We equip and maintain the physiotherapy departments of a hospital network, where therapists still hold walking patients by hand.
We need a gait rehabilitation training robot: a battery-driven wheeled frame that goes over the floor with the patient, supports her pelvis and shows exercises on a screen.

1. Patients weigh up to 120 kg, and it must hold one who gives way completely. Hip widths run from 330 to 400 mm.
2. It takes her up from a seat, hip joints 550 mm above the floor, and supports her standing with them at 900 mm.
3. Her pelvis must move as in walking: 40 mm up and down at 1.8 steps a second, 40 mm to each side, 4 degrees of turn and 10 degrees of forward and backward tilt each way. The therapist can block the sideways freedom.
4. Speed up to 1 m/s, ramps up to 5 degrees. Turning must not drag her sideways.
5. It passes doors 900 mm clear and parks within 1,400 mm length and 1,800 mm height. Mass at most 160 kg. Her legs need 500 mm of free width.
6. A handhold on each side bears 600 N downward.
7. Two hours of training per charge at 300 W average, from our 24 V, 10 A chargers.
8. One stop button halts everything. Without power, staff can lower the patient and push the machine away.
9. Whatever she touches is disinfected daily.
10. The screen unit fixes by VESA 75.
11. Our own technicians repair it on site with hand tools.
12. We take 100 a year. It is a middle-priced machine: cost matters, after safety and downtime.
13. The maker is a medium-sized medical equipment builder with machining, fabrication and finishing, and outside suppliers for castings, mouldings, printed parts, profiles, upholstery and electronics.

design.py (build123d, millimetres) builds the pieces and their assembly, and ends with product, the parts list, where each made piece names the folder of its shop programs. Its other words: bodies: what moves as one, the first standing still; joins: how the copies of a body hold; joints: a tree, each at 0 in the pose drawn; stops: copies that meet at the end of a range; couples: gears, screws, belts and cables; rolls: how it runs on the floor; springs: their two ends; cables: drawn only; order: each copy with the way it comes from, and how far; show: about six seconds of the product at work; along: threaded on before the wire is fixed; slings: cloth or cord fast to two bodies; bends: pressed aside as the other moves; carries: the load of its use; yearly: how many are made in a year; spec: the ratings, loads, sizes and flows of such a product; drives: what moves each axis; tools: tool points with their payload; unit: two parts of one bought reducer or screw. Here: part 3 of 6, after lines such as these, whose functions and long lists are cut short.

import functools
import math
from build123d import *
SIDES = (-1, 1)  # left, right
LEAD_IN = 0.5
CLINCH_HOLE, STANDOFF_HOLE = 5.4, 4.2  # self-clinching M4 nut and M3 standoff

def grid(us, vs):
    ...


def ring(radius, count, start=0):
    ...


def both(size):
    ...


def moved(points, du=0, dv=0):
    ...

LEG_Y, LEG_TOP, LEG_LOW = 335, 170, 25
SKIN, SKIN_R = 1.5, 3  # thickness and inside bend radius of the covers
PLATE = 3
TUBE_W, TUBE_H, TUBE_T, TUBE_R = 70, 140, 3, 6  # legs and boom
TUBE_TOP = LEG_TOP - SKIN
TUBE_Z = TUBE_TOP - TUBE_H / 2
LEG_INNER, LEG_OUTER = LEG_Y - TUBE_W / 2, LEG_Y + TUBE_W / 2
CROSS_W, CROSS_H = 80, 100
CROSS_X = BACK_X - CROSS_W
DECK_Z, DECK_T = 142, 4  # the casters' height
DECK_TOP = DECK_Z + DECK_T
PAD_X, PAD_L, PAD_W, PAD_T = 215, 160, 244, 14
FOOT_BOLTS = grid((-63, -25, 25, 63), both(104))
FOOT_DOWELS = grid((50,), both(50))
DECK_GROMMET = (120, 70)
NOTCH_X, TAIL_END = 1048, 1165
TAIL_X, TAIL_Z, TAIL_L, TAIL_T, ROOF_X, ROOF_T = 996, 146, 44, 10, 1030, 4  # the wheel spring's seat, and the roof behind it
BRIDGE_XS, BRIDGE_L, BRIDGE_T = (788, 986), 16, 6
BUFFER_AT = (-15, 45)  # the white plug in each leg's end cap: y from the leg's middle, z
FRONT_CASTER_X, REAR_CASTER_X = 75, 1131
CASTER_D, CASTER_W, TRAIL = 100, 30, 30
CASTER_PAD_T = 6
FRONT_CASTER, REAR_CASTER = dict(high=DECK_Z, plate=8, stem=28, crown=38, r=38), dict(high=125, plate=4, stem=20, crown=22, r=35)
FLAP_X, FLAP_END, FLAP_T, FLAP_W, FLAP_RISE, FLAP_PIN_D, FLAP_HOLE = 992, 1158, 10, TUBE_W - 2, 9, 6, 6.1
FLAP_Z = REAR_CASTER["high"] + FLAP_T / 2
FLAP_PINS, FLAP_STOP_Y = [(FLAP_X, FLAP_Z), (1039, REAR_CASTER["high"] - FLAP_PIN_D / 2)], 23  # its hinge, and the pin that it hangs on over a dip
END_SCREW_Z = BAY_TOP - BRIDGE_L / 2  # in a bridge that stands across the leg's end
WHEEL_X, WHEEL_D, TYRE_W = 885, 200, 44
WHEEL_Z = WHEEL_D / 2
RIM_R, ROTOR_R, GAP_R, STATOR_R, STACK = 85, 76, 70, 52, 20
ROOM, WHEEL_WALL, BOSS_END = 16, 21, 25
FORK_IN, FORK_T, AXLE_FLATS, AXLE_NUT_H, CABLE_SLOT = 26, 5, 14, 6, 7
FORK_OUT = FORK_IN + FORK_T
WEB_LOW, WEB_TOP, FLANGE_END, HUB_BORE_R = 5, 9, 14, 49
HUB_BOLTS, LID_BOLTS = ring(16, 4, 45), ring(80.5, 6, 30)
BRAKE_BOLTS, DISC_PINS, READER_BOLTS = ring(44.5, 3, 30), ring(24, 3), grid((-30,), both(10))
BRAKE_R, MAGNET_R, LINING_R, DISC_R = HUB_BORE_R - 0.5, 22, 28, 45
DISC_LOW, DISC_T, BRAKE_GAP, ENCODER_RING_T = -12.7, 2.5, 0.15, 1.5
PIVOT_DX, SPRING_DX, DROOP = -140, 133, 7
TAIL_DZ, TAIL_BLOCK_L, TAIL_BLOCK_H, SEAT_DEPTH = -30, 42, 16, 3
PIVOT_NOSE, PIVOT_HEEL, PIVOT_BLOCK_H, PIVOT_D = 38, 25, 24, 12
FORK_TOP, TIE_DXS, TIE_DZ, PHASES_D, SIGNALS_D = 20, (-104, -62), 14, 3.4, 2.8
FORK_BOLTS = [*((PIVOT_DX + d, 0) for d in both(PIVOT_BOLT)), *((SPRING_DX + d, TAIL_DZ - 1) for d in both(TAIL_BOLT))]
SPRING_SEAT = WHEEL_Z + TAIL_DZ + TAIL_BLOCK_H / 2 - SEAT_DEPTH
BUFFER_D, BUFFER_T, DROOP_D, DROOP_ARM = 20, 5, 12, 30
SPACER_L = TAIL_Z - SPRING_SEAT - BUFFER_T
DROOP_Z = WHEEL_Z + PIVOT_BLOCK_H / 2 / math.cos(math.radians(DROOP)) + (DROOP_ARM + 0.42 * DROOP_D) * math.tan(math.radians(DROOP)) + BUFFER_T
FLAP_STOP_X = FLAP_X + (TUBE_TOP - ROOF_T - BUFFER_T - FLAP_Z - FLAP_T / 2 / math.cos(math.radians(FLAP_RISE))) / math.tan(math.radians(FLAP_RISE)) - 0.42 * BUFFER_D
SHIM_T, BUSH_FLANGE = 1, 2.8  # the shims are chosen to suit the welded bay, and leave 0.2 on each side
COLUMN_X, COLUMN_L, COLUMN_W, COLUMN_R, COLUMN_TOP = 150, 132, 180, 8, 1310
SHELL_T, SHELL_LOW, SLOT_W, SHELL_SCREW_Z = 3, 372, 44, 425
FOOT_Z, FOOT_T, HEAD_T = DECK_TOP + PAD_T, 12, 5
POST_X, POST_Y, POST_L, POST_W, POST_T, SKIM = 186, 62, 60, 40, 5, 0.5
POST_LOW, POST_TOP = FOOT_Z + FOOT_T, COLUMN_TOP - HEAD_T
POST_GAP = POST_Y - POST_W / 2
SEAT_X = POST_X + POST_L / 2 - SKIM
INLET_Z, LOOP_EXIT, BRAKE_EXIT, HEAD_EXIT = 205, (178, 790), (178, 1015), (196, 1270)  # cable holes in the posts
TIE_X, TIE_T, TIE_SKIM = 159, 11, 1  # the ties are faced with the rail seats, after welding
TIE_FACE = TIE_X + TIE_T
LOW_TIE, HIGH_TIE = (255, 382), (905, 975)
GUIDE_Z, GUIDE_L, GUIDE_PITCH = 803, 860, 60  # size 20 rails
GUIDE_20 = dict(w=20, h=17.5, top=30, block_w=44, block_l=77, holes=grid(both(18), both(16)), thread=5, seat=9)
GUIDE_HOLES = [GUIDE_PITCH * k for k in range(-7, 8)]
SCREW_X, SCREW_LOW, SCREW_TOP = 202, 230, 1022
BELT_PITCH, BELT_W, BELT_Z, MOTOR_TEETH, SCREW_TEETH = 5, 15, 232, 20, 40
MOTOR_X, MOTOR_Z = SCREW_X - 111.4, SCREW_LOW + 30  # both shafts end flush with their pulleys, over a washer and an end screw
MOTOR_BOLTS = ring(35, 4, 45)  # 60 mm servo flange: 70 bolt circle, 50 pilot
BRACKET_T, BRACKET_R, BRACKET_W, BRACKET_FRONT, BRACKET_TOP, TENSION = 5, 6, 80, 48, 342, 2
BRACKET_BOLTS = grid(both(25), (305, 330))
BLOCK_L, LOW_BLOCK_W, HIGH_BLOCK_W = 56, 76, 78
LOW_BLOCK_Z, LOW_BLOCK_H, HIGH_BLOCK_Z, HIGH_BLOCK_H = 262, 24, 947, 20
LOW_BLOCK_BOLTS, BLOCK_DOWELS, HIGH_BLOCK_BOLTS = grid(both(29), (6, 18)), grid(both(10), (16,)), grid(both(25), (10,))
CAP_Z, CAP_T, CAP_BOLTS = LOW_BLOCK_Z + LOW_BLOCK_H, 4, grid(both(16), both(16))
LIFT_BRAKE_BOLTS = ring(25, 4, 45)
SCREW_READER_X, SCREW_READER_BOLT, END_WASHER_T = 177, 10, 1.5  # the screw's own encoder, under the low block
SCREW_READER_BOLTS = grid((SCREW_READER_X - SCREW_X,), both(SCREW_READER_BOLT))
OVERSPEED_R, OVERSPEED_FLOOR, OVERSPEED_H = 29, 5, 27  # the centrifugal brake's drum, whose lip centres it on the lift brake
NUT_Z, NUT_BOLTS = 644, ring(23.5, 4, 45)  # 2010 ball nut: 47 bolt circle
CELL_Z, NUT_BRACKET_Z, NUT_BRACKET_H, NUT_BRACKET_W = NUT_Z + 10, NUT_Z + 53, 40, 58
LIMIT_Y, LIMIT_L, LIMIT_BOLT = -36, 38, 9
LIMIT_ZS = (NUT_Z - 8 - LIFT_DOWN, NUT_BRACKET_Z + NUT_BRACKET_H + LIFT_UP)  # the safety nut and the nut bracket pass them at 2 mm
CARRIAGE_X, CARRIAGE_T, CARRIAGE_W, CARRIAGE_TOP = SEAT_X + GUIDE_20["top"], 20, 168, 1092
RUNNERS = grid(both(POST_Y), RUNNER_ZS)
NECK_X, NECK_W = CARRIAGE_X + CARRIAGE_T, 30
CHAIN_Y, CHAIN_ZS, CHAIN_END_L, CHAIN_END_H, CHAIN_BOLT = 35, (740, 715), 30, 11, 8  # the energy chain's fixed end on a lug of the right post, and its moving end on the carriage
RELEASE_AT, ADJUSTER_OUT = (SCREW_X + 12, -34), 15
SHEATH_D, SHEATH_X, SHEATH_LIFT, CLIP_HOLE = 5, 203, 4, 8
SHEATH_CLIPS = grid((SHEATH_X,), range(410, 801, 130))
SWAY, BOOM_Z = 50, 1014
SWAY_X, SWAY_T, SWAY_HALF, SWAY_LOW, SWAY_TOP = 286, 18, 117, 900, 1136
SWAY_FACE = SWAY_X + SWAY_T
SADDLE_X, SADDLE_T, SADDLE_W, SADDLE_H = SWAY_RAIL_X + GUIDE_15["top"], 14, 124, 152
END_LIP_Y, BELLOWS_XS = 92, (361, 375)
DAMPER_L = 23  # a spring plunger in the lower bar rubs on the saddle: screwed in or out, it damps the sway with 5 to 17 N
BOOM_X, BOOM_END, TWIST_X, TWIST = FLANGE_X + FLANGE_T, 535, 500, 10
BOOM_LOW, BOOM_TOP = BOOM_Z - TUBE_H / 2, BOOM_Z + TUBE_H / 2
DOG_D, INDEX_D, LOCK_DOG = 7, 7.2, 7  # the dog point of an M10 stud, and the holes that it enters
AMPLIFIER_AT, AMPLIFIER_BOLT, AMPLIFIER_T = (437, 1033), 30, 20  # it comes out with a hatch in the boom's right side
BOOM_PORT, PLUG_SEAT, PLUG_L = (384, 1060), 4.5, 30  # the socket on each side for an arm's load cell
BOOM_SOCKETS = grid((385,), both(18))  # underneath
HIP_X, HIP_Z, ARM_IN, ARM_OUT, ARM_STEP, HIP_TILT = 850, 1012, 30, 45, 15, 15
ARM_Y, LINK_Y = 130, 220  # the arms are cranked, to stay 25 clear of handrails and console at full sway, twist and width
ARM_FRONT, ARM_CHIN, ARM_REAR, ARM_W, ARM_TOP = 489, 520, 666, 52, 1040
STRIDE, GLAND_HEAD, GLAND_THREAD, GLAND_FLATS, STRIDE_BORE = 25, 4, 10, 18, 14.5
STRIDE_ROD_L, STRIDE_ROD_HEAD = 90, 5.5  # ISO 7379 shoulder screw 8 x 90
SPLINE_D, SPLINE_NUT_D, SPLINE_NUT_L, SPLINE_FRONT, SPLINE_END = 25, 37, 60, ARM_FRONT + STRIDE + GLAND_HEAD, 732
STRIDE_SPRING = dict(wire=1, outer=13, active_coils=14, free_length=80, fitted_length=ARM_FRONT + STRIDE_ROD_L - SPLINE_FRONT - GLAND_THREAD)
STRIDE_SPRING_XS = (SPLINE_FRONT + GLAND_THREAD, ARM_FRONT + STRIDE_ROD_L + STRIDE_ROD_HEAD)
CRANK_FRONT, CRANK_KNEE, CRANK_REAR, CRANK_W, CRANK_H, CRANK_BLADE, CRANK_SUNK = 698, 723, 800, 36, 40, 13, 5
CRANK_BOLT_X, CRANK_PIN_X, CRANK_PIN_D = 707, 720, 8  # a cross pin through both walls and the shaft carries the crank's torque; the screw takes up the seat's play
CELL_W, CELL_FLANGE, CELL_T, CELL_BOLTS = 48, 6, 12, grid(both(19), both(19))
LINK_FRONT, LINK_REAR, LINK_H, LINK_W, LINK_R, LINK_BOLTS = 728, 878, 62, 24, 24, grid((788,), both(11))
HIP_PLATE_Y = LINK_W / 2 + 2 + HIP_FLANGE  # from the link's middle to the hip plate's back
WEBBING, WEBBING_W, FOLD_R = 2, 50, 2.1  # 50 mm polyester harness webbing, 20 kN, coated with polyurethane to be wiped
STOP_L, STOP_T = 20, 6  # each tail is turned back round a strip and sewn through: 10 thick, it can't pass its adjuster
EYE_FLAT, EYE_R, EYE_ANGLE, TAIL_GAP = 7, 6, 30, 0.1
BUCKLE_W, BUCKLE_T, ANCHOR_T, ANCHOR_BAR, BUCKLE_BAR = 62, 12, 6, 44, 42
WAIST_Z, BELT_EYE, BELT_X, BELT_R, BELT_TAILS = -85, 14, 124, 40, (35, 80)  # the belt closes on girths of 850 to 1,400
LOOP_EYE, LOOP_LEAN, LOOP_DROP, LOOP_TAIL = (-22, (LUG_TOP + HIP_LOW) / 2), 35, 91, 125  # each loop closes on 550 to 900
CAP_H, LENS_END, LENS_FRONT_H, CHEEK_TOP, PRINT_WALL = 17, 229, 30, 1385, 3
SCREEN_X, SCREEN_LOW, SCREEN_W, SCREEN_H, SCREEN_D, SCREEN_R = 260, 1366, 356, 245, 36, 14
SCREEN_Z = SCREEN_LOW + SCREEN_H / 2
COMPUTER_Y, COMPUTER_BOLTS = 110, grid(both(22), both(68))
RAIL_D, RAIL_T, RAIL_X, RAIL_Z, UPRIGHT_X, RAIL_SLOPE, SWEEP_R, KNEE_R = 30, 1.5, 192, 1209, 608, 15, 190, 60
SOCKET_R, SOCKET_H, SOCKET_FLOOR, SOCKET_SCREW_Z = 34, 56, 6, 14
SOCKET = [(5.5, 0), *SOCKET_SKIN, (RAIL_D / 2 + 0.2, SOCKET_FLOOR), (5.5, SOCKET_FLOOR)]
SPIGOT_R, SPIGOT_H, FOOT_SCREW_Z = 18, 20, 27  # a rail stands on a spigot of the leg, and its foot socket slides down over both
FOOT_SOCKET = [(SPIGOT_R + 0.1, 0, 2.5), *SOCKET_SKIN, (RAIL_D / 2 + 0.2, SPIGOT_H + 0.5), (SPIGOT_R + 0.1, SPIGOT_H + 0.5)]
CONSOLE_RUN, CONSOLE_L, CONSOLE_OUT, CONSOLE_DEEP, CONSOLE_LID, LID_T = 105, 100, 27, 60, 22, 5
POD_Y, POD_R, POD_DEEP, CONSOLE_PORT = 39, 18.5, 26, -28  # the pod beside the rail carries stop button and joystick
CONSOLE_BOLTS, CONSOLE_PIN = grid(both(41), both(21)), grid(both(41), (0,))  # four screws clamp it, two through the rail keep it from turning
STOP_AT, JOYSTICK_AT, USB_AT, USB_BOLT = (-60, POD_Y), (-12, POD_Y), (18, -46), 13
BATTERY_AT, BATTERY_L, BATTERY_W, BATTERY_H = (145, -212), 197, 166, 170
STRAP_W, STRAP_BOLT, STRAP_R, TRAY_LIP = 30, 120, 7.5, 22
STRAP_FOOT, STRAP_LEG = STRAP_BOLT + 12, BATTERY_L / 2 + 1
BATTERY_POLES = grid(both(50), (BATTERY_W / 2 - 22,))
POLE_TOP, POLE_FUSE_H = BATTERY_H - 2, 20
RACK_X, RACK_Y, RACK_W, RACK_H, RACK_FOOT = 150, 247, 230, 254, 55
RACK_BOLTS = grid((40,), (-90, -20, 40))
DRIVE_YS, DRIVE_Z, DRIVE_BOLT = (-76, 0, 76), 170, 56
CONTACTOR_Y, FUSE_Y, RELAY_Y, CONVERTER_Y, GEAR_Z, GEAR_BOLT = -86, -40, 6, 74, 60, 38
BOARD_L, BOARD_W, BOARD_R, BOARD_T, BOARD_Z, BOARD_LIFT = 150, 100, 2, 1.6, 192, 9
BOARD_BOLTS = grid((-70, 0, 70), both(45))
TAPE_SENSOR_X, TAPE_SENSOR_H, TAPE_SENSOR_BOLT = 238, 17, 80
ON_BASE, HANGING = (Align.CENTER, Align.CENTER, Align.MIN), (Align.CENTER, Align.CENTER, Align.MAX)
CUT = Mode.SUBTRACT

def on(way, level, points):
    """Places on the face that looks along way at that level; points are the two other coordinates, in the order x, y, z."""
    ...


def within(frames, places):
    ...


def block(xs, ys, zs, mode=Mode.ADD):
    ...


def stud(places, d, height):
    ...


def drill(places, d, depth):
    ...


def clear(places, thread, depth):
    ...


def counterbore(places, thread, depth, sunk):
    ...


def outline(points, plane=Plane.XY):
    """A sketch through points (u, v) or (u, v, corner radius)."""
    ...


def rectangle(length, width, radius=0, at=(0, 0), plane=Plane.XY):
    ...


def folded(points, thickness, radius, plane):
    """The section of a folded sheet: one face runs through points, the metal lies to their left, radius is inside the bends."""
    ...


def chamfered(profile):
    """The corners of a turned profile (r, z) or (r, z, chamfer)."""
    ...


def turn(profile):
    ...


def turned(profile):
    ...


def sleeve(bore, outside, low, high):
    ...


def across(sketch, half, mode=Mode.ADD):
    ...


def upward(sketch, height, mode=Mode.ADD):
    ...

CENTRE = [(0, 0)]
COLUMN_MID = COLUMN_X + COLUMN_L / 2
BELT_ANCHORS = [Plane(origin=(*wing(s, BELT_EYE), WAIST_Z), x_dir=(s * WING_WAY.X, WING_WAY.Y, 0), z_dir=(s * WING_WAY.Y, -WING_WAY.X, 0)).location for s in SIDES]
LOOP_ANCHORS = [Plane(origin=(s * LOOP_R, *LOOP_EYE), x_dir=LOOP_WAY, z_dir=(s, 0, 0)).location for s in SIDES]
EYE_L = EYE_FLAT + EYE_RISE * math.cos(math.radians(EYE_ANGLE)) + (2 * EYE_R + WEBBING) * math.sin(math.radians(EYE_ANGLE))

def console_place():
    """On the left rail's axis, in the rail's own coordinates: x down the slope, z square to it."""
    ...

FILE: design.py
def socket(profile):
    turn(profile)
    for way, s in (("-Y", -1), ("+Y", 1)):
        drill(on(way, s * SOCKET_R, [(0, SOCKET_SCREW_Z)]), 6, SOCKET_R)


def make_rail_socket():
    with BuildPart() as piece:
        socket(SOCKET)
    return piece.part


def make_foot_socket():
    with BuildPart() as piece:
        socket(FOOT_SOCKET)
        drill(on("+X", SOCKET_R, [(0, FOOT_SCREW_Z)]), 6, SOCKET_R)
    return piece.part


def console_plan(wall=0):
    return rectangle(CONSOLE_L - 2 * wall, 2 * (CONSOLE_OUT - wall), 6 - wall)


def pod_plan(wall=0):
    r, front, rear = POD_R - wall, STOP_AT[0], JOYSTICK_AT[0]
    with BuildSketch() as plan:
        with Locations(((front + rear) / 2, POD_Y)):
            SlotCenterToCenter(rear - front, 2 * r)
        with Locations((rear + r, POD_Y)):
            Rectangle(rear + r + CONSOLE_L / 2 - wall, POD_Y, align=(Align.MAX, Align.MAX))
    return plan.sketch


def saddles(low, high):
    """What stays of a console's walls round the rail."""
    for s in SIDES:
        block((s * 35, s * CONSOLE_L / 2), both(CONSOLE_OUT), (low, high), CUT)


def make_console_body():
    with BuildPart() as room:
        extrude(console_plan(PRINT_WALL), amount=PRINT_WALL - CONSOLE_DEEP)
        extrude(pod_plan(PRINT_WALL), amount=PRINT_WALL - POD_DEEP)
        saddles(-RAIL_D / 2 - 14, 0)
    with BuildPart() as body:
        extrude(console_plan(), amount=-CONSOLE_DEEP)
        extrude(pod_plan(), amount=-POD_DEEP)
        add(room.part, mode=CUT)
        drill(on("+X", CONSOLE_L, CENTRE), RAIL_D, 2 * CONSOLE_L)
        drill(on("+Z", 0, CONSOLE_BOLTS), 5, 10)  # heat-set inserts
        drill(on("+Z", 0, CONSOLE_PIN), 5, RAIL_D / 2 + 11)
        across(rectangle(15, 8, 1, USB_AT, Plane.XZ.offset(CONSOLE_OUT)), PRINT_WALL, CUT)
        clear(on("-Y", -CONSOLE_OUT, moved(grid(both(USB_BOLT), (0,)), *USB_AT)), 3, PRINT_WALL)
    return body.part


def make_console_lid():
    with BuildPart() as room:
        for plan in (console_plan, pod_plan):
            upward(plan(PRINT_WALL), CONSOLE_LID - LID_T)
        saddles(0, CONSOLE_LID)
    with BuildPart() as lid:
        for plan in (console_plan, pod_plan):
            upward(plan(), CONSOLE_LID)
        fillet(lid.faces().sort_by(Axis.Z)[-1].edges(), 2.5)
        add(room.part, mode=CUT)
        block(both(CONSOLE_L), both(CONSOLE_L), (0, 0.5), CUT)  # the gap that the screws draw shut
        drill(on("+X", CONSOLE_L, CENTRE), RAIL_D, 2 * CONSOLE_L)
        counterbore(on("+Z", CONSOLE_LID, CONSOLE_BOLTS), 4, CONSOLE_LID, CONSOLE_LID - 13)
        counterbore(on("+Z", CONSOLE_LID, CONSOLE_PIN), 4, CONSOLE_LID, 4)
        drill(on("+Z", CONSOLE_LID, [STOP_AT, JOYSTICK_AT]), 22.5, LID_T)  # 22 mm panel holes
    return lid.part


# ======== Battery and electronics ========
def make_battery_tray():
    half = BATTERY_W / 2 + 2 * SKIN + 1
    with BuildPart() as tray:
        across(folded([(-half, TRAY_LIP), (-half, 0), (half, 0), (half, TRAY_LIP)], SKIN, SKIN, Plane.YZ), BATTERY_L / 2 + 2)
        block(both(STRAP_FOOT), both(STRAP_W / 2), (0, SKIN))
        clear(on("+Z", SKIN, grid(both(STRAP_BOLT), (0,))), 5, SKIN)
    return tray.part


def make_battery_strap():
    foot, leg, top = STRAP_FOOT, STRAP_LEG, BATTERY_H
    with BuildPart() as strap:
        across(folded([(-foot, 0), (-leg, 0), (-leg, top), (leg, top), (leg, 0), (foot, 0)], PLATE, STRAP_R, Plane.XZ), STRAP_W / 2)
        clear(on("+Z", PLATE, grid(both(STRAP_BOLT), (0,))), 5, PLATE)
    return strap.part


DRIVE_BOLTS = [(y, DRIVE_Z + dz) for y in DRIVE_YS for dz in both(DRIVE_BOLT)]
GEAR_BOLTS = [(y, GEAR_Z + dz) for y in (CONTACTOR_Y, FUSE_Y, RELAY_Y, CONVERTER_Y) for dz in both(GEAR_BOLT)]


def make_rack():
    with BuildPart() as rack:
        across(folded([(0, RACK_H), (0, 0), (RACK_FOOT, 0)], PLATE, PLATE + 1, Plane.XZ), RACK_W / 2)
        clear(on("+Z", PLATE, RACK_BOLTS), 5, PLATE)
        drill(on("-X", 0, DRIVE_BOLTS + GEAR_BOLTS), CLINCH_HOLE, PLATE)
        drill(on("-X", 0, moved(BOARD_BOLTS, 0, BOARD_Z)), STANDOFF_HOLE, PLATE)
    return rack.part


def make_control_board():
    with BuildPart() as board:
        upward(rectangle(BOARD_L, BOARD_W, BOARD_R), BOARD_T)
        drill(on("+Z", BOARD_T, BOARD_BOLTS), 3.2, BOARD_T)
    return board.part


# ======== Standard parts ========
HEX_KEY = {3: 2.5, 4: 3, 5: 4, 6: 5, 8: 6, 10: 8}
SMALL_KEY = {3: 2, 4: 2.5, 5: 3, 6: 4, 8: 5, 10: 6}


def hexagon(flats, low, high, mode=Mode.ADD):
    with BuildSketch(Plane.XY.offset(low)) as sketch:
        RegularPolygon(flats / 2, 6, major_radius=False)
    upward(sketch.sketch, high - low, mode)


def shank(d, length):
    return [(0, -length), (d / 2, -length, d / 10), (d / 2, 0)]


@functools.cache
def cap_screw(d, length):  # ISO 4762
    head = {3: 5.5, 4: 7, 5: 8.5, 6: 10, 8: 13, 10: 16}[d]
    with BuildPart() as screw:
        turn(shank(d, length) + [(head / 2, 0), (head / 2, d, d / 10), (0, d)])
        hexagon(HEX_KEY[d], 0.45 * d, d, CUT)
    return screw.part


@functools.cache
def button_screw(d, length):  # ISO 7380
    head, high = {3: 5.7, 4: 7.6, 5: 9.5, 6: 10.5, 10: 17.5}[d], 0.55 * d
    with BuildPart() as screw:
        turn(shank(d, length) + [(head / 2, 0), (head / 2, 0.15 * high), (0.45 * head, 0.4 * high), (0.22 * head, high), (0, high)])
        hexagon(SMALL_KEY[d], 0.3 * high, high, CUT)
    return screw.part


@functools.cache
def sunk_screw(d, length):  # ISO 10642
    with BuildPart() as screw:
        turn(shank(d, length)[:2] + [(d / 2, -0.62 * d), (1.12 * d, 0), (0, 0)])
        hexagon(SMALL_KEY[d], -0.45 * d, 0, CUT)
    return screw.part


@functools.cache
def set_screw(d, length):  # ISO 4026
    with BuildPart() as screw:
        turn(shank(d, length) + [(0, 0)])
        hexagon(d / 2, -d / 2, 0, CUT)
    return screw.part


def low_screw():  # M5x16
    with BuildPart() as screw:
        turn(shank(5, 16) + [(4.5, 0), (4.5, 1.5, 0.3), (0, 1.5)])
        hexagon(SMALL_KEY[5], -0.5, 1.5, CUT)
    return screw.part


def dog_screw():  # ISO 4028 M6x10
    with BuildPart() as screw:
        turn([(0, -10), (2, -10), (2, -7), (3, -7, 0.6), (3, 0), (0, 0)])
        hexagon(3, -3, 0, CUT)
    return screw.part


def spring_plunger():  # z = 0 is the pin's tip; pin and spring are drawn in one with the body
    with BuildPart() as plunger:
        turn([(0, 0), (2.5, 0, 0.5), (2.5, 2), (5, 2, 1), (5, DAMPER_L, 0.5), (0, DAMPER_L)])
        hexagon(5, DAMPER_L - 5, DAMPER_L, CUT)
    return plunger.part


def tapping_screw():  # 2.9 x 9.5
    with BuildPart() as screw:
        turn([(0, -9.5), (1.45, -7.5), (1.45, 0), (2.8, 0), (2.8, 2.2, 1), (0, 2.2)])
        block(both(1.4), both(0.3), (1, 3), CUT)
        block(both(0.3), both(1.4), (1, 3), CUT)
    return screw.part


def dowel(d, length):
    return turned([(0, 0), (d / 2, 0, d / 10), (d / 2, length, d / 10), (0, length)])


def coiled_pin(d, length):  # ISO 8750, as it sits in its hole: free, it is 0.3 to 0.6 thicker; its coils are drawn as one wall
    return turned([(d / 2 - 1.5, 0), (d / 2, 0, d / 10), (d / 2, length, d / 10), (d / 2 - 1.5, length)])


def washer(bore, outside, thick):
    return turned(sleeve(bore, outside, 0, thick))


def nut(d, flats, high):
    with BuildPart() as piece:
        hexagon(flats, 0, high)
        drill(on("+Z", high, CENTRE), d, high)
    return piece.part

def key(side):
    with BuildPart() as piece:
        block((0, side), both(side / 2), both(8))
    return piece.part


def inner_ring(bore, outside, width):
    return washer(bore, bore + 0.32 * (outside - bore), width)


def outer_ring(bore, outside, width):
    return washer(bore + 0.32 * (outside - bore) + 0.5, outside, width)


def clinch_nut():
    return turned([(2, -0.9), (2.7, -0.9), (2.7, 0), (3.95, 0), (3.95, 2), (2, 2)])


def bumper(d, high):
    return turned([(0, -high), (0.42 * d, -high), (d / 2, 0), (0, 0)])


def panel_socket():
    with BuildPart() as piece:
        turn([(0, -8), (6, -8, 0.8), (6, 0), (4, 0), (4, PLUG_SEAT + 6, 0.5), (0, PLUG_SEAT + 6)])
        hexagon(15, 0, PLUG_SEAT - 1)
    return piece.part


def round_plug():  # its knurled nut is drawn in one with it
    return turned([(4, 0), (5.5, 0, 0.5), (5.5, 10, 0.5), (4.5, 10), (4.5, PLUG_L - 6), (3, PLUG_L), (0, PLUG_L), (0, 7), (4, 7)])


def grommet(hole, wall):
    bore = hole / 2 - 2
    return turned([(bore, -2), (hole / 2, -2), (hole / 2 + 0.8, -0.6), (hole / 2 + 0.8, 0), (hole / 2, 0), (hole / 2, wall), (hole / 2 + 2.5, wall), (hole / 2 + 2.5, wall + 2, 0.8), (bore, wall + 2)])


def push_in(hole, wall, length, face):
    """A part that clips into a panel with four barbed fingers; face is its profile above the panel."""
    r, core = hole / 2 - 0.1, hole / 2 - 2.5
    with BuildPart() as piece:
        turn([(0, -length), (core, -length), (core, 0), (r - 0.9, 0), (r - 0.9, -wall - 4), (r - 0.2, -wall - 4), (r + 0.5, -wall - 0.8), (r + 0.5, -wall), (r, -wall), (r, 0), *face])
        with Locations((0, 0, -length / 2)), PolarLocations(r, 4):
            Box(3, 4, length, mode=CUT)
    return piece.part


def star_knob(length, high, dog=0):  # 50 across, with an M10 stud of that length; z = 0 is the stud's tip
    tip, top = [(DOG_D / 2, 0, 0.6), (DOG_D / 2, dog), (5, dog, 0.8)] if dog else [(5, 0, 1)], length + high
    with BuildPart() as knob:
        turn([(0, 0), *tip, (5, length), (11, length), (12, top - 12), (26, top - 11, 1), (26, top, 3), (0, top)])
        drill(on("+Z", top, ring(30, 7)), 18, 13)
    return knob.part


# ======== Bought units ========
def caster_head(size):
    plate, stem, r = -size["plate"], -size["stem"], size["r"] - 8
    with BuildPart() as head:
        turn([(0, stem), (14, stem), (14, stem + 4), (10, stem + 4), (10, plate), (r, plate, 2), (r, 0, 1), (0, 0)])
        drill(on("+Z", 0, CENTRE), 10, size["stem"] - 8)
    return head.part


def caster_fork(size, pedal=False):  # the brake's pedal is drawn in one with the fork
    axle, top, crown, r = CASTER_D / 2 - size["high"], -size["plate"] - 0.3, -size["crown"], size["r"]
    cheek = [(-30, crown / 2 - 3), (-28, crown - 6, 12), (TRAIL - 22, axle + 22, 30), (TRAIL - 12, axle - 14, 12), (TRAIL + 16, axle - 10, 12), (TRAIL + 14, axle + 30, 40), (r - 4, crown / 2 - 3)]
    with BuildPart() as fork:
        across(outline(cheek, Plane.XZ), CASTER_W / 2 + 7)
        block(both(CASTER_D), both(CASTER_W / 2 + 1), (-size["high"], crown), CUT)
        turn([(0, crown), (r - 5, crown, 4), (r, crown / 2 - 1), (r, top, 3), (0, top)])
        if pedal:
            across(outline([(20, -22), (20, -36), (70, -37), (102, -44, 3), (104, -32, 3), (66, -22, 10)], Plane.XZ), 17)
        stud(on("+Y", -CASTER_W / 2 - 8, [(TRAIL, axle)]), 10, CASTER_W + 16)
        drill(on("+Z", 0, CENTRE), 20.2, size["stem"] - 4)
        drill(on("+Z", 4.1 - size["stem"], CENTRE), 28.4, 4.3)
    return fork.part


def caster_wheel():
    r, half = CASTER_D / 2, CASTER_W / 2
    side = [(5.1, half + 0.7), (27, half + 0.7, 1), (28, half - 1), (40, half - 1), (40, half - 2.5), (42, half - 2.5), (42, half - 1), (r, half - 1, 6)]
    with BuildPart() as wheel:
        revolve(outline(side + [(x, -z, *c) for x, z, *c in side[::-1]], Plane.XZ), Axis.Z)
    return wheel.part


def tyre():
    with BuildPart() as piece:
        revolve(outline([(RIM_R, -TYRE_W / 2), (WHEEL_Z, -TYRE_W / 2, 9), (WHEEL_Z, TYRE_W / 2, 9), (RIM_R, TYRE_W / 2)], Plane.XZ), Axis.Z)
    return piece.part


def wheel_stator():
    side = [(STATOR_R, STACK / 2), (55, STACK / 2), (55, STACK / 2 + 4, 2), (66, STACK / 2 + 4, 2), (66, STACK / 2), (GAP_R - 0.5, STACK / 2)]
    with BuildPart() as stator:
        turn(side + [(r, -z, *c) for r, z, *c in side[::-1]])
        with PolarLocations(GAP_R - 1, 27):
            Box(4, 2.5, STACK, mode=CUT)
    return stator.part


def wheel_rotor():
    with BuildPart() as rotor:
        turn(sleeve(2 * GAP_R, 2 * ROTOR_R - 0.06, -STACK / 2, STACK / 2))
        with PolarLocations(GAP_R + 1, 30):
            Box(3, 1.2, STACK, mode=CUT)
    return rotor.part


def tapped_ring(bore, outside, low, high, bolts, thread):
    with BuildPart() as piece:
        turn(sleeve(bore, outside, low, high))
        drill(on("+Z", high, bolts), thread, high - low)
    return piece.part


def wheel_brake():
    """Magnet and armature on one side of the disc, and the counter plate, joined to the magnet round the rim, on the other."""
    plate, armature, rim = DISC_LOW - BRAKE_GAP, DISC_LOW + DISC_T + BRAKE_GAP, DISC_R + 0.7
    with BuildPart() as brake:
        turn([(LINING_R, plate - 2.5), (BRAKE_R, plate - 2.5), (BRAKE_R, WEB_LOW), (MAGNET_R, WEB_LOW), (MAGNET_R, armature), (rim, armature), (rim, plate), (LINING_R, plate)])
        drill(on("+Z", WEB_LOW, BRAKE_BOLTS), 4, 7)
    return brake.part


def cable_tie():
    high = FORK_TOP + PHASES_D + SIGNALS_D + 0.3 - TIE_DZ
    with BuildPart() as loop:
        across(rectangle(FORK_T + 2.1, high + 0.3, 1.5, (0, (high + 1.7) / 2), Plane.YZ), 1.25)
        block(both(2), both(FORK_T / 2 + 0.05), (1.8, high), CUT)
    return loop.part


def reader(length, wide, high, bolt):
    """A sensor head between two ears, 3 thick, for M3 screws."""
    with BuildPart() as head:
        block(both(wide / 2), both(length / 2), (0, 3))
        block(both(wide / 2), both(bolt - 3.5), (0, high))
        clear(on("+Z", 3, grid((0,), both(bolt))), 3, 3)
    return head.part


def rail_section(size, play=0):
    w, h, groove = size["w"] / 2 + play, size["h"] + play, size["h"] - 7
    side = [(0, w), (groove - 3, w), (groove - 1, w - 2), (groove + 1, w - 2), (groove + 3, w), (h, w)]
    return outline([(x, -y) for x, y in side] + side[::-1])


def guide_rail(size, length, holes):
    with BuildPart() as rail:
        across(rail_section(size), length / 2)
        places = on("+X", size["h"], grid((0,), holes))
        clear(places, size["thread"], size["h"])
        drill(places, 1.9 * size["thread"], size["h"] - size["seat"])
    return rail.part


def guide_block(size):
    with BuildPart() as runner:
        block((4.5, size["top"]), both(size["block_w"] / 2), both(size["block_l"] / 2 - 9))
        block((4.5, size["top"] - 1), both(size["block_w"] / 2 - 0.5), both(size["block_l"] / 2))  # end caps and wipers
        across(rail_section(size, 0.05), size["block_l"], CUT)
        drill(on("+X", size["top"], [(y, z) for z, y in size["holes"]]), size["thread"], 6.5)
    return runner.part


PULLEY_KEY_Z, HUB_SCREW_Z, BRAKE_H, BRAKE_HUB_H, RELEASE_TOP = BELT_Z + 10, BELT_Z + 21, 28, 37, 21.5
BRAKE_Z = HIGH_BLOCK_Z + HIGH_BLOCK_H
ROTOR_Z = BRAKE_Z + BRAKE_HUB_H
BRAKE_SCREW_Z, SCREW_KEY_ZS = ROTOR_Z - 4.5, (PULLEY_KEY_Z, BRAKE_Z + 18, ROTOR_Z + 9)


def ball_screw():  # the ball track is left out
    steps = [(6, SCREW_LOW, LEAD_IN), (6, CAP_Z - 28), (7.5, CAP_Z - 28, LEAD_IN), (7.5, CAP_Z), (9.9, CAP_Z), (9.9, HIGH_BLOCK_Z), (7.5, HIGH_BLOCK_Z), (7.5, HIGH_BLOCK_Z + 12, LEAD_IN),
             (6, HIGH_BLOCK_Z + 12), (6, SCREW_TOP, LEAD_IN)]
    with BuildPart() as screw:
        turn([(0, 0), *((r, z - SCREW_LOW, *c) for r, z, *c in steps), (0, SCREW_TOP - SCREW_LOW)])
        for z in SCREW_KEY_ZS:
            block((3.5, 7), both(2), (z - 8 - SCREW_LOW, z + 8 - SCREW_LOW), CUT)
        drill(on("-Z", 0, CENTRE) + on("+Z", SCREW_TOP - SCREW_LOW, CENTRE), 4, 10)
    return screw.part


def flanged_nut(flange, body_d, length):
    with BuildPart() as piece:
        stud(on("+Z", 0, CENTRE), 58, flange)
        block(both(22), both(29), (0, flange), Mode.INTERSECT)
        stud(on("+Z", 0, CENTRE), body_d, length)
        drill(on("+Z", length, CENTRE), 20, length)
        clear(on("+Z", flange, NUT_BOLTS), 6, flange)
    return piece.part


def lock_nut():
    with BuildPart() as piece:
        turn(sleeve(15, 25, 0, 8))
        with PolarLocations(12.5, 4):
            Box(4, 4, 16, mode=CUT)
    return piece.part


def keyed_bore(bore, side, low, high, screw_z=None):
    drill(on("+Z", high, CENTRE), bore, high - low)
    block((0, bore / 2 + side * 0.45), both(side / 2), (low, high), CUT)
    if screw_z:
        drill(on("+Y", 20, [(0, screw_z)]), 4, 20)


def pulley_radius(teeth):
    return teeth * BELT_PITCH / math.tau - 0.57


def pulley(teeth, bore, side):
    r = pulley_radius(teeth)
    with BuildPart() as piece:
        stud(on("+Z", -0.5, CENTRE), 2 * r, BELT_W + 1)
        drill(on("+Z", BELT_W + 0.5, ring(r - 0.6, teeth)), 3, BELT_W + 1)
        stud(on("+Z", -2, CENTRE) + on("+Z", BELT_W + 0.5, CENTRE), 2 * r + 5, 1.5)
        stud(on("+Z", BELT_W, CENTRE), bore + 12, 9.5)
        keyed_bore(bore, side, -2, BELT_W + 10, HUB_SCREW_Z - BELT_Z)
    return piece.part


def timing_belt():
    span, small, large = SCREW_X - MOTOR_X, pulley_radius(MOTOR_TEETH), pulley_radius(SCREW_TEETH)
    lean = (large - small) / span
    with BuildPart() as belt:
        for more, mode in ((1.7, Mode.ADD), (0.02, CUT)):
            with BuildSketch():
                ends = [(x - (r + more) * lean, (r + more) * math.sqrt(1 - lean**2)) for x, r in ((0, small), (span, large))]
                Polygon(*[(x, -y) for x, y in ends], *ends[::-1], align=None)
                Circle(small + more)
                with Locations((span, 0)):
                    Circle(large + more)
            extrude(amount=BELT_W, mode=mode)
    return belt.part


def lift_motor():
    with BuildPart() as motor:
        upward(rectangle(60, 60, 4), 8)
        upward(outline(chamfered([(x, y, 11) for x, y in ((-30, -30), (30, -30), (30, 30), (-30, 30))])), 125)
        stud(on("+Z", 125, CENTRE), 56, 25)  # encoder
        stud(on("+Z", -3, CENTRE), 50, 3)
        block(both(12), (30, 42), (62, 92))  # sockets
        drill(on("+Z", 8, MOTOR_BOLTS), 5, 8)
        drill(on("-Z", -3, CENTRE), 14.1, 43)
    return motor.part


def motor_shaft():
    with BuildPart() as shaft:
        turn([(0, -30), (7, -30, LEAD_IN), (7, 39.9), (0, 39.9)])
        block((4, 8), both(2.5), (PULLEY_KEY_Z - 8 - MOTOR_Z, PULLEY_KEY_Z + 8 - MOTOR_Z), CUT)
        drill(on("-Z", -30, CENTRE), 4, 10)
    return shaft.part


def lift_brake():
    (wire,) = moved([RELEASE_AT], -SCREW_X)
    with BuildPart() as brake:
        turn([(12.2, 0), (30, 0, 1), (30, 16), (21, 16), (21, 22), (30, 22), (30, BRAKE_H, 1), (12.2, BRAKE_H)])
        stud(on("+Z", 16, LIFT_BRAKE_BOLTS), 8, 6)
        block([wire[0] + dx for dx in both(4)], (wire[1] - 4, -16), (16.5, RELEASE_TOP))  # the release lever is drawn in one with it
        drill(on("+Z", RELEASE_TOP, [wire]), 2, 5)
        clear(on("+Z", BRAKE_H, LIFT_BRAKE_BOLTS), 4, BRAKE_H)
    return brake.part


def brake_hub():
    with BuildPart() as hub:
        stud(on("+Z", 8, CENTRE), 24, BRAKE_HUB_H - 8)
        keyed_bore(12, 4, 0, BRAKE_HUB_H, BRAKE_SCREW_Z - BRAKE_Z)
    return hub.part


def overspeed_rotor():  # the three shoes and their springs are drawn in one with the hub
    high = SCREW_TOP - ROTOR_Z
    with BuildPart() as rotor:
        stud(on("+Z", 2, CENTRE), 2 * OVERSPEED_R - 1, high - 4)
        with PolarLocations(OVERSPEED_R, 3):
            Box(OVERSPEED_R, 3, 2 * high, mode=CUT)
        stud(on("+Z", 0, CENTRE), 24, high)
        keyed_bore(12, 4, 0, high)
    return rotor.part


def chain_end():
    with BuildPart() as bracket:
        block(both(CHAIN_END_L / 2), both(4.5), (0, CHAIN_END_H))
        counterbore(on("+Z", CHAIN_END_H, grid(both(CHAIN_BOLT), (0,))), 3, CHAIN_END_H, 4)
    return bracket.part


def cable_adjuster():
    """A hollow screw; the sheath's end stands in its head."""
    return turned([(1.1, -12), (2.5, -12, 0.5), (2.5, 5), (4, 5), (4, ADJUSTER_OUT, 0.5), (2.6, ADJUSTER_OUT), (2.6, 8), (1.1, 8)])


def sheath_clip():
    with BuildPart() as clip:
        add(push_in(CLIP_HOLE, POST_T, POST_T + 5, [(6, 0), (6, 1), (0, 1)]))
        block(both(4), both(3), (1, SHEATH_LIFT + 3.6))
        drill(on("+Y", 3, [(0, SHEATH_LIFT)]), SHEATH_D + 0.2, 6)
    return clip.part


def limit_switch():
    with BuildPart() as switch:
        block((0, LIMIT_L), both(5), both(14))
        counterbore(on("+X", LIMIT_L, grid((0,), both(LIMIT_BOLT))), 3, LIMIT_L, LIMIT_L - 24)
    return switch.part


def brush_strip(height):
    middle = (SHELL_LOW + POST_TOP) / 2
    with BuildPart() as brush:
        block((-3, 0), (0.5, SLOT_W / 2 + 8.5), both(height / 2))
        block((-3, 0), (0, NECK_W / 2 + 0.3), (SWAY_LOW - 1 - middle, CARRIAGE_TOP + 1 - middle), CUT)
    return brush.part


def bellows():
    """Four pleats, from the boom's side to the lip of a sway end."""
    near, far, deep, high = TUBE_W / 2 + 1, END_LIP_Y - 1, BELLOWS_XS[1] - BELLOWS_XS[0], SADDLE_H - 24
    step = (far - near) / 8
    with BuildPart() as piece:
        with BuildSketch():
            for k in range(8):
                with Locations((sum(BELLOWS_XS) / 2, near + (k + 0.5) * step)):
                    Rectangle(math.hypot(deep, step), 0.8, rotation=(-1) ** k * math.degrees(math.atan2(step, deep)))
            with Locations(*grid((sum(BELLOWS_XS) / 2,), (near, far))):
                Rectangle(deep, 2)
        extrude(amount=high / 2, both=True)
    return piece.part


def slab(x, y, z):
    with BuildPart() as piece:
        Box(x, y, z, align=ON_BASE)
    return piece.part


def potted(x, y, z, bolts, thread):
    """A potted unit with tapped holes in its base."""
    with BuildPart() as unit:
        upward(rectangle(x, y, 2), z)
        drill(on("-Z", 0, bolts), thread, 8)
    return unit.part


def spline_nut():
    with BuildPart() as piece:
        turn(sleeve(SPLINE_D, SPLINE_NUT_D, 0, SPLINE_NUT_L))
        stud(on("+Z", 0, ring(SPLINE_D / 2, 4, 45)), 3.4, SPLINE_NUT_L)  # each row of balls is drawn as a rib
        with BuildSketch(Plane.YZ.offset(SPLINE_NUT_D / 2 - 2.5)):  # keyway 4 x 36
            with Locations((0, SPLINE_NUT_L / 2)):
                SlotOverall(36.1, 4.05, rotation=90)
        extrude(amount=3, mode=CUT)
    return piece.part


def spline_shaft():
    with BuildPart() as shaft:
        turn([(0, 0), (SPLINE_D / 2 - 0.02, 0, 1), (SPLINE_D / 2 - 0.02, SPLINE_END - SPLINE_FRONT, 1), (0, SPLINE_END - SPLINE_FRONT)])
        drill(on("+Z", CRANK_FRONT - SPLINE_FRONT, ring(SPLINE_D / 2, 4, 45)), 3.5, CRANK_FRONT - SPLINE_FRONT)
        drill(on("-Z", 0, CENTRE), STRIDE_BORE, STRIDE_SPRING_XS[1] + STRIDE_SPRING["fitted_length"] - SPLINE_FRONT)
        drill(on("-Z", 0, CENTRE), 16, GLAND_THREAD + 3)
        drill(on("-Z", 0, CENTRE), 16.5, 3)
        drill(on("+Y", SPLINE_D / 2, [(0, CRANK_BOLT_X - SPLINE_FRONT)]), 6, SPLINE_D)
        drill(on("+X", SPLINE_D / 2, [(0, CRANK_PIN_X - SPLINE_FRONT)]), CRANK_PIN_D, SPLINE_D)
    return shaft.part


def arm_cell():
    """The rim is screwed to the arm; the boss in the middle takes the force."""
    with BuildPart() as cell:
        extrude(rectangle(CELL_W, CELL_W, 4), amount=-CELL_FLANGE)
        turn([(0, -CELL_T), (20, -CELL_T, 1), (20, 0), (0, 0)])
        revolve(outline(sleeve(23, 35, -1.5, 0), Plane.XZ), Axis.Z, mode=CUT)
        drill(on("+Z", 0, CENTRE), 6, CELL_T)
        clear(on("+Z", 0, CELL_BOLTS), 4, CELL_FLANGE)
    return cell.part


def shoulder_screw():  # z = 0 is the shoulder's end
    top = STRIDE_ROD_L + STRIDE_ROD_HEAD
    with BuildPart() as screw:
        turn(shank(6, 11) + [(3.985, 0), (3.985, STRIDE_ROD_L), (6.5, STRIDE_ROD_L), (6.5, top, 0.3), (0, top)])
        hexagon(4, top - 3.3, top, CUT)
    return screw.part


def round_bellows():
    """Six pleats round a spline shaft, from the arm block to the crank."""
    length, inner, outer = CRANK_FRONT - ARM_REAR, SPLINE_D / 2 + 0.7, CRANK_W / 2
    fold = [((outer, inner + 0.8)[k % 2], 1 + k * (length - 2) / 12) for k in range(13)]
    crank_cuff, arm_cuff = [(outer, length), (outer - 3, length), (outer - 3, length - 1)], [(outer - 0.8, 0), (outer + 5, 0), (outer + 5, 1)]
    return turned([*fold, *crank_cuff, *((r - 0.8, z) for r, z in fold[::-1]), *arm_cuff])


def adjuster(s, bar):
    """A buckle's two cheeks, and the bar that the webbing is folded round; the knurled slider that jams it is left out"""
    block((s * (bar - 8), s * (bar + 6)), both(BUCKLE_W / 2), (0, 8))
    block((s * (bar - 8), s * (bar + 6)), both(WEBBING_W / 2 + 0.5), (0, 8), CUT)
    block((s * bar, s * (bar + 6)), both(BUCKLE_W / 2), (WEBBING, WEBBING + 2 * FOLD_R))


def buckle():  # tongue and lock are drawn in one
    with BuildPart() as piece:
        for s in SIDES:
            adjuster(s, BUCKLE_BAR)
        upward(rectangle(2 * (BUCKLE_BAR - 8), BUCKLE_W), 8)
        upward(rectangle(2 * (BUCKLE_BAR - 10), BUCKLE_W - 4, 8), BUCKLE_T)
        drill(on("+Z", BUCKLE_T, CENTRE), 22, 2)  # the sunk release button
    return piece.part


def strap_buckle():  # tongue and lock are drawn in one
    with BuildPart() as piece:
        adjuster(1, ANCHOR_BAR)
        block((12, ANCHOR_BAR - 8), both(BUCKLE_W / 2), (0, BUCKLE_T))
        upward(rectangle(36, 24, 11, (6, 0)), ANCHOR_T)
        drill(on("+Z", BUCKLE_T, [(ANCHOR_BAR - 20, 0)]), 16, 2)  # the sunk release button
        clear(on("+Z", ANCHOR_T, CENTRE), 6, ANCHOR_T)
    return piece.part


def panel_unit(head):
    """A unit for a 22 mm panel hole; head is its profile above the panel."""
    return turned([(0, -38), (10, -38), (10, -16), (11, -16), (11, 0), *head])


STOP_HEAD = [(15, 0), (15, 4), (10, 4), (10, 9), (17, 11), (17, 26, 3), (0, 27)]
JOYSTICK_HEAD = [(18, 0), (18, 4), (14, 9), (15, 12), (10, 17), (11, 20), (5, 27), (5, 38), (11, 46), (13, 62, 4), (0, 64)]
SWITCH_HEAD = [(16, 0), (16, 4, 1), (12, 4), (11, 18, 2), (0, 18)]
INLET_HEAD = [(14, 0), (14, 3, 1), (9, 3), (9, -10), (0, -10)]
PULL_HEAD = [(14, 0), (14, 3, 1), (6, 3), (6, 14), (15, 16), (15, 24, 3), (0, 24)]
KEY_HEAD = [(14, 0), (14, 6, 1), (9, 6), (9, 12, 1), (0, 12)]


def usb_socket():
    with BuildPart() as socket:
        block(both(USB_BOLT + 5), both(5), (-18, -PRINT_WALL))
        block(both(7), both(3.5), (-PRINT_WALL, 0))
        block(both(6), both(2.3), (-10, 0), CUT)
        drill(on("+Z", -PRINT_WALL, grid(both(USB_BOLT), (0,))), 3, 6)
    return socket.part


def battery():
    with BuildPart() as piece:
        upward(rectangle(BATTERY_L, BATTERY_W, 8), BATTERY_H - 12)
        block(both(BATTERY_L / 2 - 7), both(BATTERY_W / 2 - 45), (0, BATTERY_H))
        stud(on("+Z", BATTERY_H - 12, BATTERY_POLES), 16, 10)  # terminals
        drill(on("+Z", POLE_TOP, BATTERY_POLES), 6, 12)
    return piece.part


def pole_fuse():
    with BuildPart() as holder:
        upward(rectangle(30, 30, 2, (5, 5)), POLE_FUSE_H)
        clear(on("+Z", POLE_FUSE_H, CENTRE), 6, POLE_FUSE_H)
    return holder.part


def terminal_place(wide, deep, bolt, ways, row, way):
    return Pos(row * (bolt - 13), (way - (ways - 1) / 2) * (wide - 6) / ways, deep - 8)


def rack_unit(wide, deep, bolt, ways):
    """A unit on a 3 mm base with two screw ears, and two rows of screw terminals."""
    with BuildPart() as unit:
        upward(rectangle(2 * bolt + 12, wide, 2), 3)
        block(both(bolt - 7), both(wide / 2), (0, deep))
        clear(on("+Z", 3, grid(both(bolt), (0,))), 4, 3)
        for s in SIDES:
            block((s * (bolt - 19), s * bolt), both(wide), (deep - 8, deep), CUT)
            drill([terminal_place(wide, deep, bolt, ways, s, k) for k in range(ways)], 4, 4)
    return unit.part


def computer():
    with BuildPart() as unit:
        upward(rectangle(148, 60, 3), 2)
        block(both(60), both(30), (0, 19))
        clear(on("+Z", 2, [(z, y) for y, z in COMPUTER_BOLTS]), 3, 2)
    return unit.part


def tape_sensor():
    with BuildPart() as sensor:
        upward(rectangle(25, 2 * TAPE_SENSOR_BOLT + 20, 3), TAPE_SENSOR_H)
        clear(on("-Z", 0, grid((0,), both(TAPE_SENSOR_BOLT))), 4, TAPE_SENSOR_H)
    return sensor.part


# ======== Where things are ========
LEGS = [Pos(0, s * LEG_Y, 0) for s in SIDES]
AXLES = [leg * Pos(WHEEL_X, 0, WHEEL_Z) for leg in LEGS]
WHEELS = [Plane(origin=(WHEEL_X, s * LEG_Y, WHEEL_Z), x_dir=(0, 0, 1), z_dir=(0, -s, 0)).location for s in SIDES]
CASTERS = [leg * Pos(x, 0, z) for x, z in ((FRONT_CASTER_X, DECK_Z), (REAR_CASTER_X, REAR_CASTER["high"])) for leg in LEGS]
SPRING_X = WHEEL_X + SPRING_DX
DROOP_X = WHEEL_X + PIVOT_DX - DROOP_ARM
ARMS = [Pos(0, s * ARM_Y, 0) for s in SIDES]
CRANKS, LINKS = ([Pos(HIP_X, s * y, HIP_Z) * Rot(90 + 90 * s, 0, 0) for s in SIDES] for y in (ARM_Y, LINK_Y))
HIPS = [Pos(HIP_X, s * LINK_Y, HIP_Z) * Rot(0, 0, 90 + 90 * s) * Pos(0, HIP_PLATE_Y, 0) for s in SIDES]
BUCKLES = [Plane(origin=(HIP_X + s * BELT_X, 0, HIP_Z + WAIST_Z), x_dir=(0, 1, 0), z_dir=(s, 0, 0)).location for s in SIDES]
ANCHORS = within(HIPS, BELT_ANCHORS + LOOP_ANCHORS)
HIP_AXES = within(LINKS, on("-Y", LINK_W / 2 + 2, CENTRE))
RAILS = [Pos(RAIL_X, s * (COLUMN_W / 2 + SOCKET_FLOOR), RAIL_Z) for s in SIDES]
CONSOLE = RAILS[0] * console_place()
POLES = [Pos(x, y, DECK_TOP + SKIN + POLE_TOP) for x, y in moved(BATTERY_POLES, *BATTERY_AT)]  # minus, plus
RACK = Pos(RACK_X, RACK_Y, DECK_TOP)
BOARD = RACK * Plane(origin=(-BOARD_LIFT, 0, BOARD_Z), x_dir=(0, -1, 0), z_dir=(-1, 0, 0)).location
SCREEN = Pos(SCREEN_X, 0, SCREEN_Z)
SCREW = Pos(SCREW_X, 0, 0)
MOTOR = Pos(MOTOR_X, 0, 0)
SLIDE = Pos(0, 0, BOOM_Z)
TWIST_AXIS = Pos(TWIST_X, 0, BOOM_Z)


def flanks(half, points, frames=(Pos(),)):
    """Places on the left face, then on the right face, of something that wide."""
    return within(frames, on("-Y", -half, points) + on("+Y", half, points))


def up(level, points=CENTRE):
    return on("+Z", level, points)


def down(level, points=CENTRE):
    return on("-Z", level, points)


def tail_end(length):
    """Where a strap starts, with its turned-back end, seen from the buckle that it is folded through."""
    return [Plane(origin=(ANCHOR_BAR + EYE_L + length - STOP_L, 0, 3 * WEBBING + TAIL_GAP + STOP_T), x_dir=(1, 0, 0), z_dir=(0, 1, 0)).location]


SOCKETS = flanks(COLUMN_W / 2, [(RAIL_X, RAIL_Z)]) + within(LEGS, up(LEG_TOP, [(UPRIGHT_X, 0)]))
SWAY_ENDS = [SLIDE * Pos(SWAY_FACE, s * SWAY_HALF, 0) * Rot(90 - 90 * s, 0, 0) for s in SIDES]
CHAIN_ENDS = on("+X", TIE_FACE, [(CHAIN_Y, CHAIN_ZS[0])]) + on("-X", CARRIAGE_X, [(CHAIN_Y, CHAIN_ZS[1])])
SHAFT_ENDS = within([SCREW], down(SCREW_LOW) + up(SCREW_TOP)) + within([MOTOR], down(SCREW_LOW))
HATCH, BOOM_PORTS = on("+Y", TUBE_W / 2, [AMPLIFIER_AT]), flanks(TUBE_W / 2, [BOOM_PORT]) + down(BOOM_LOW, BOOM_SOCKETS)
BELTS, LOOPS = within(BELT_ANCHORS, tail_end(BELT_TAILS[0])), within(LOOP_ANCHORS[1:], tail_end(LOOP_TAIL))

AT = {
    # Frame
    "Leg tube": within(LEGS, [Pos(CROSS_X, 0, TUBE_Z)]),
    "Cross tube": [Pos(CROSS_X + CROSS_W / 2, 0, DECK_Z - CROSS_H / 2)],
    "Deck": up(DECK_Z),
    "Nose bar": [Pos(SKIN, 0, DECK_Z)],
    "Horn": up(DECK_Z, grid((0,), both(LEG_OUTER + PLATE / 2))),
    "Caster pad": within(CASTERS[:2], up(DECK_T)),
    "End cap": within(LEGS, [Pos(CROSS_X - PLATE, 0, DECK_Z)]),
    "Column pad": [Pos(PAD_X, 0, DECK_TOP)],
    "Bay plate": within(AXLES, up(0, grid((0,), both(TUBE_W / 2 + PLATE / 2)))),
    "Tail plate": within(LEGS, [Pos(TAIL_X, 0, TAIL_Z)]),
    "Tail roof": within(LEGS, [Pos(ROOF_X, 0, TUBE_TOP - ROOF_T)]),
    "Bridge": within(LEGS, up(TUBE_TOP - BRIDGE_T, grid(BRIDGE_XS, (0,))) + up(DROOP_Z, [(DROOP_X, 0)]) + on("+X", TAIL_END - BRIDGE_T, [(0, END_SCREW_Z)])),
    "Rail spigot": within(LEGS, up(TUBE_TOP, [(UPRIGHT_X, 0)])),
    "End plug": within(LEGS, on("-X", CROSS_X - PLATE, [BUFFER_AT])),
    "Deck grommet": up(DECK_Z, [DECK_GROMMET]),
    # Casters
    "Front caster head": CASTERS[:2],
    "Front caster fork": CASTERS[:2],
    "Front caster wheel": within(CASTERS[:2], on("+Y", 0, [(TRAIL, CASTER_D / 2 - DECK_Z)])),
    "Rear caster head": CASTERS[2:],
    "Rear caster fork": CASTERS[2:],
    "Rear caster wheel": within(CASTERS[2:], on("+Y", 0, [(TRAIL, CASTER_D / 2 - REAR_CASTER["high"])])),
    "Caster screw": within(CASTERS[:2], up(DECK_T + CASTER_PAD_T)),
    "Caster flap": within(LEGS, [Pos(FLAP_X, 0, FLAP_Z)]),
    "Flap screw": within(CASTERS[2:], up(FLAP_T)),
    "Flap pin": within(LEGS, on("+Y", 0, FLAP_PINS)),
    "Flap stop": within(LEGS, up(TUBE_TOP - ROOF_T, grid((FLAP_STOP_X,), both(FLAP_STOP_Y)))),
    # Wheel drives
    "Axle": WHEELS,
    "Stator hub": WHEELS,
    "Drum": WHEELS,
    "Wheel lid": WHEELS,
    "Tyre": WHEELS,
    "Wheel stator": WHEELS,
    "Wheel rotor": WHEELS,
    "Wheel brake": WHEELS,
    "Brake disc": WHEELS,
    "Encoder head": within(WHEELS, up(WEB_TOP, [(READER_BOLTS[0][0], 0)])),
    "Encoder ring": within(WHEELS, up(ROOM - ENCODER_RING_T)),
    "Wheel bearing inner": within(WHEELS, down(-ROOM) + up(ROOM)),
    "Wheel bearing outer": within(WHEELS, down(-ROOM) + up(ROOM)),
    "Hub screw": within(WHEELS, down(WEB_LOW, HUB_BOLTS)),
    "Wheel brake screw": within(WHEELS, up(WEB_TOP, BRAKE_BOLTS)),
    "Disc pin": within(WHEELS, up(0.5 - WHEEL_WALL, DISC_PINS)),
    "Encoder screw": within(WHEELS, up(WEB_TOP + 3, READER_BOLTS)),
    "Lid screw": within(WHEELS, up(WHEEL_WALL, LID_BOLTS)),
    # Swing arms
    "Fork plate": within(AXLES, up(0, grid((0,), both(FORK_IN + FORK_T / 2)))),
    "Pivot block": within(AXLES, [Pos(PIVOT_DX, 0, 0)]),
    "Tail block": within(AXLES, [Pos(SPRING_DX, 0, TAIL_DZ)]),
    "Fork screw": flanks(FORK_OUT, FORK_BOLTS, AXLES),
    "Axle nut": within(WHEELS, down(-FORK_OUT) + up(FORK_OUT)),
    "Cable tie": [axle * Pos(x, -s * (FORK_IN + FORK_T / 2), TIE_DZ) for axle, s in zip(AXLES, SIDES) for x in TIE_DXS],
    "Swing bush": flanks(TUBE_W / 2 - BUSH_FLANGE, [(PIVOT_DX, 0)], AXLES),
    "Swing shim": flanks(TUBE_W / 2 - BUSH_FLANGE - SHIM_T, [(PIVOT_DX, 0)], AXLES),
    "Pivot pin": within(AXLES, on("+Y", 0, [(PIVOT_DX, 0)])),
    "Pivot screw": within(AXLES, down(-PIVOT_BLOCK_H / 2, [(PIVOT_DX, 0)])),
    "Wheel spring": within(LEGS, up(SPRING_SEAT, [(SPRING_X, 0)])),
    "Spring spacer": within(LEGS, up(TAIL_Z - SPACER_L, [(SPRING_X, 0)])),
    "Bump stop": within(LEGS, up(TAIL_Z - SPACER_L, [(SPRING_X, 0)])),
    "Droop stop": within(LEGS, up(DROOP_Z, [(DROOP_X, 0)])),
    "Spring bolt": within(LEGS, up(TAIL_Z + TAIL_T, [(SPRING_X, 0)])),
    # Column
    "Column foot": [Pos(PAD_X, 0, FOOT_Z)],
    "Post": up(POST_LOW, grid((POST_X,), both(POST_Y))),
    "Post boss": flanks(POST_Y + POST_W / 2, grid((RAIL_X,), (SHELL_SCREW_Z, RAIL_Z))),
    "Low tie": [Pos(TIE_X, 0, LOW_TIE[0])],
    "High tie": [Pos(TIE_X, 0, HIGH_TIE[0])],
    "Chain lug": CHAIN_ENDS[:1],
    "Head plate": [Pos(COLUMN_MID, 0, POST_TOP)],

    "Post grommet": on("-X", POST_X - POST_L / 2 + POST_T, grid(both(POST_Y), (INLET_Z,))) + on("+Y", -POST_GAP - POST_T, [LOOP_EXIT, BRAKE_EXIT]) + on("-Y", POST_GAP + POST_T, [LOOP_EXIT, HEAD_EXIT]),
    "Head grommet": down(COLUMN_TOP, [(HEAD_EXIT[0], 0)]),
    "Foot bolt": up(POST_LOW, moved(FOOT_BOLTS, PAD_X)),
    "Foot dowel": up(DECK_TOP, moved(FOOT_DOWELS, PAD_X)),
    "Column shell": [Pos(COLUMN_MID, 0, SHELL_LOW)],
    "Shell screw": flanks(COLUMN_W / 2, [(RAIL_X, SHELL_SCREW_Z)]),
    "Left brush": [Pos(COLUMN_X + COLUMN_L - SHELL_T, 0, (SHELL_LOW + POST_TOP) / 2)],
    "Right brush": [Pos(COLUMN_X + COLUMN_L - SHELL_T, 0, (SHELL_LOW + POST_TOP) / 2)],
    # Lift
    "Lift rail": up(GUIDE_Z, grid((SEAT_X,), both(POST_Y))),
    "Lift runner": [Pos(SEAT_X, y, z) for y, z in RUNNERS],
    "Lift rail screw": on("+X", SEAT_X + GUIDE_20["seat"], moved(grid(both(POST_Y), GUIDE_HOLES), 0, GUIDE_Z)),
    "Ball screw": within([SCREW], up(SCREW_LOW)),
    "Ball nut": within([SCREW], up(NUT_Z)),
    "Safety nut": within([SCREW], down(NUT_Z)),
    "Lift cell": within([SCREW], up(CELL_Z)),
    "Nut bracket": within([SCREW], up(NUT_BRACKET_Z)),
    "Nut screw": within([SCREW], down(NUT_Z - 8, NUT_BOLTS)),
    "Cell screw": within([SCREW], up(NUT_BRACKET_Z + NUT_BRACKET_H - 6.5, NUT_BOLTS)),
    "Low block": within([SCREW], up(LOW_BLOCK_Z)),
    "High block": within([SCREW], up(HIGH_BLOCK_Z)),
    "Bearing cap": within([SCREW], up(CAP_Z)),
    "Bearing cap screw": within([SCREW], up(CAP_Z + CAP_T, CAP_BOLTS)),
    "Thrust bearing inner": within([SCREW], up(CAP_Z - 9) + up(CAP_Z - 18)),
    "Thrust bearing outer": within([SCREW], up(CAP_Z - 9) + up(CAP_Z - 18)),
    "Top bearing inner": within([SCREW], up(HIGH_BLOCK_Z)),
    "Top bearing outer": within([SCREW], up(HIGH_BLOCK_Z)),
    "Lock nut": within([SCREW], down(CAP_Z - 18)),
    "Lift buffer": within([SCREW], up(CAP_Z + CAP_T) + down(HIGH_BLOCK_Z)),
    "Block screw": on("+X", TIE_FACE + BLOCK_L, moved(LOW_BLOCK_BOLTS, 0, LOW_BLOCK_Z) + moved(HIGH_BLOCK_BOLTS, 0, HIGH_BLOCK_Z)),
    "Block dowel": on("+X", TIE_X + 1, moved(BLOCK_DOWELS, 0, LOW_BLOCK_Z)),
    "Lift brake": within([SCREW], up(BRAKE_Z)),
    "Lift brake hub": within([SCREW], up(BRAKE_Z)),
    "Lift brake screw": within([SCREW], up(BRAKE_Z + BRAKE_H + OVERSPEED_FLOOR, LIFT_BRAKE_BOLTS)),
    "Overspeed drum": within([SCREW], up(BRAKE_Z + BRAKE_H)),
    "Overspeed rotor": within([SCREW], up(ROTOR_Z)),
    "Screw key": [SCREW * Pos(3.5, 0, z) for z in SCREW_KEY_ZS],
    "Screw pulley": within([SCREW], up(BELT_Z)),
    "Motor pulley": within([MOTOR], up(BELT_Z)),
    "Hub set screw": within([SCREW], on("+Y", 12, grid((0,), (HUB_SCREW_Z, BRAKE_SCREW_Z)))) + within([MOTOR], on("+Y", 13, [(0, HUB_SCREW_Z)])),
    "End washer": SHAFT_ENDS,
    "End screw": within(SHAFT_ENDS, up(END_WASHER_T)),
    "Screw encoder ring": within([SCREW], up(BELT_Z + BELT_W + 2)),
    "Screw encoder head": down(LOW_BLOCK_Z, [(SCREW_READER_X, 0)]),
    "Screw encoder screw": within([SCREW], down(LOW_BLOCK_Z - 3, SCREW_READER_BOLTS)),
    "Timing belt": within([MOTOR], up(BELT_Z)),
    "Lift motor": within([MOTOR], up(MOTOR_Z)),
    "Lift motor shaft": within([MOTOR], up(MOTOR_Z)),
    "Motor key": [MOTOR * Pos(4, 0, PULLEY_KEY_Z)],
    "Motor bracket": within([MOTOR], up(MOTOR_Z)),
    "Motor screw": within([MOTOR], down(MOTOR_Z - BRACKET_T, MOTOR_BOLTS)),
    "Bracket screw": on("-X", TIE_X - BRACKET_T, BRACKET_BOLTS),
    "Limit switch": [Pos(TIE_FACE, LIMIT_Y, z) for z in LIMIT_ZS],
    "Limit screw": on("+X", TIE_FACE + 24, [(LIMIT_Y, z + dz) for z in LIMIT_ZS for dz in both(LIMIT_BOLT)]),
    "Release adjuster": down(HIGH_BLOCK_Z, [RELEASE_AT]),
    "Adjuster nut": down(HIGH_BLOCK_Z, [RELEASE_AT]),
    "Release nipple": up(BRAKE_Z + RELEASE_TOP, [RELEASE_AT]),
    "Sheath clip": on("+Y", -POST_GAP, SHEATH_CLIPS),
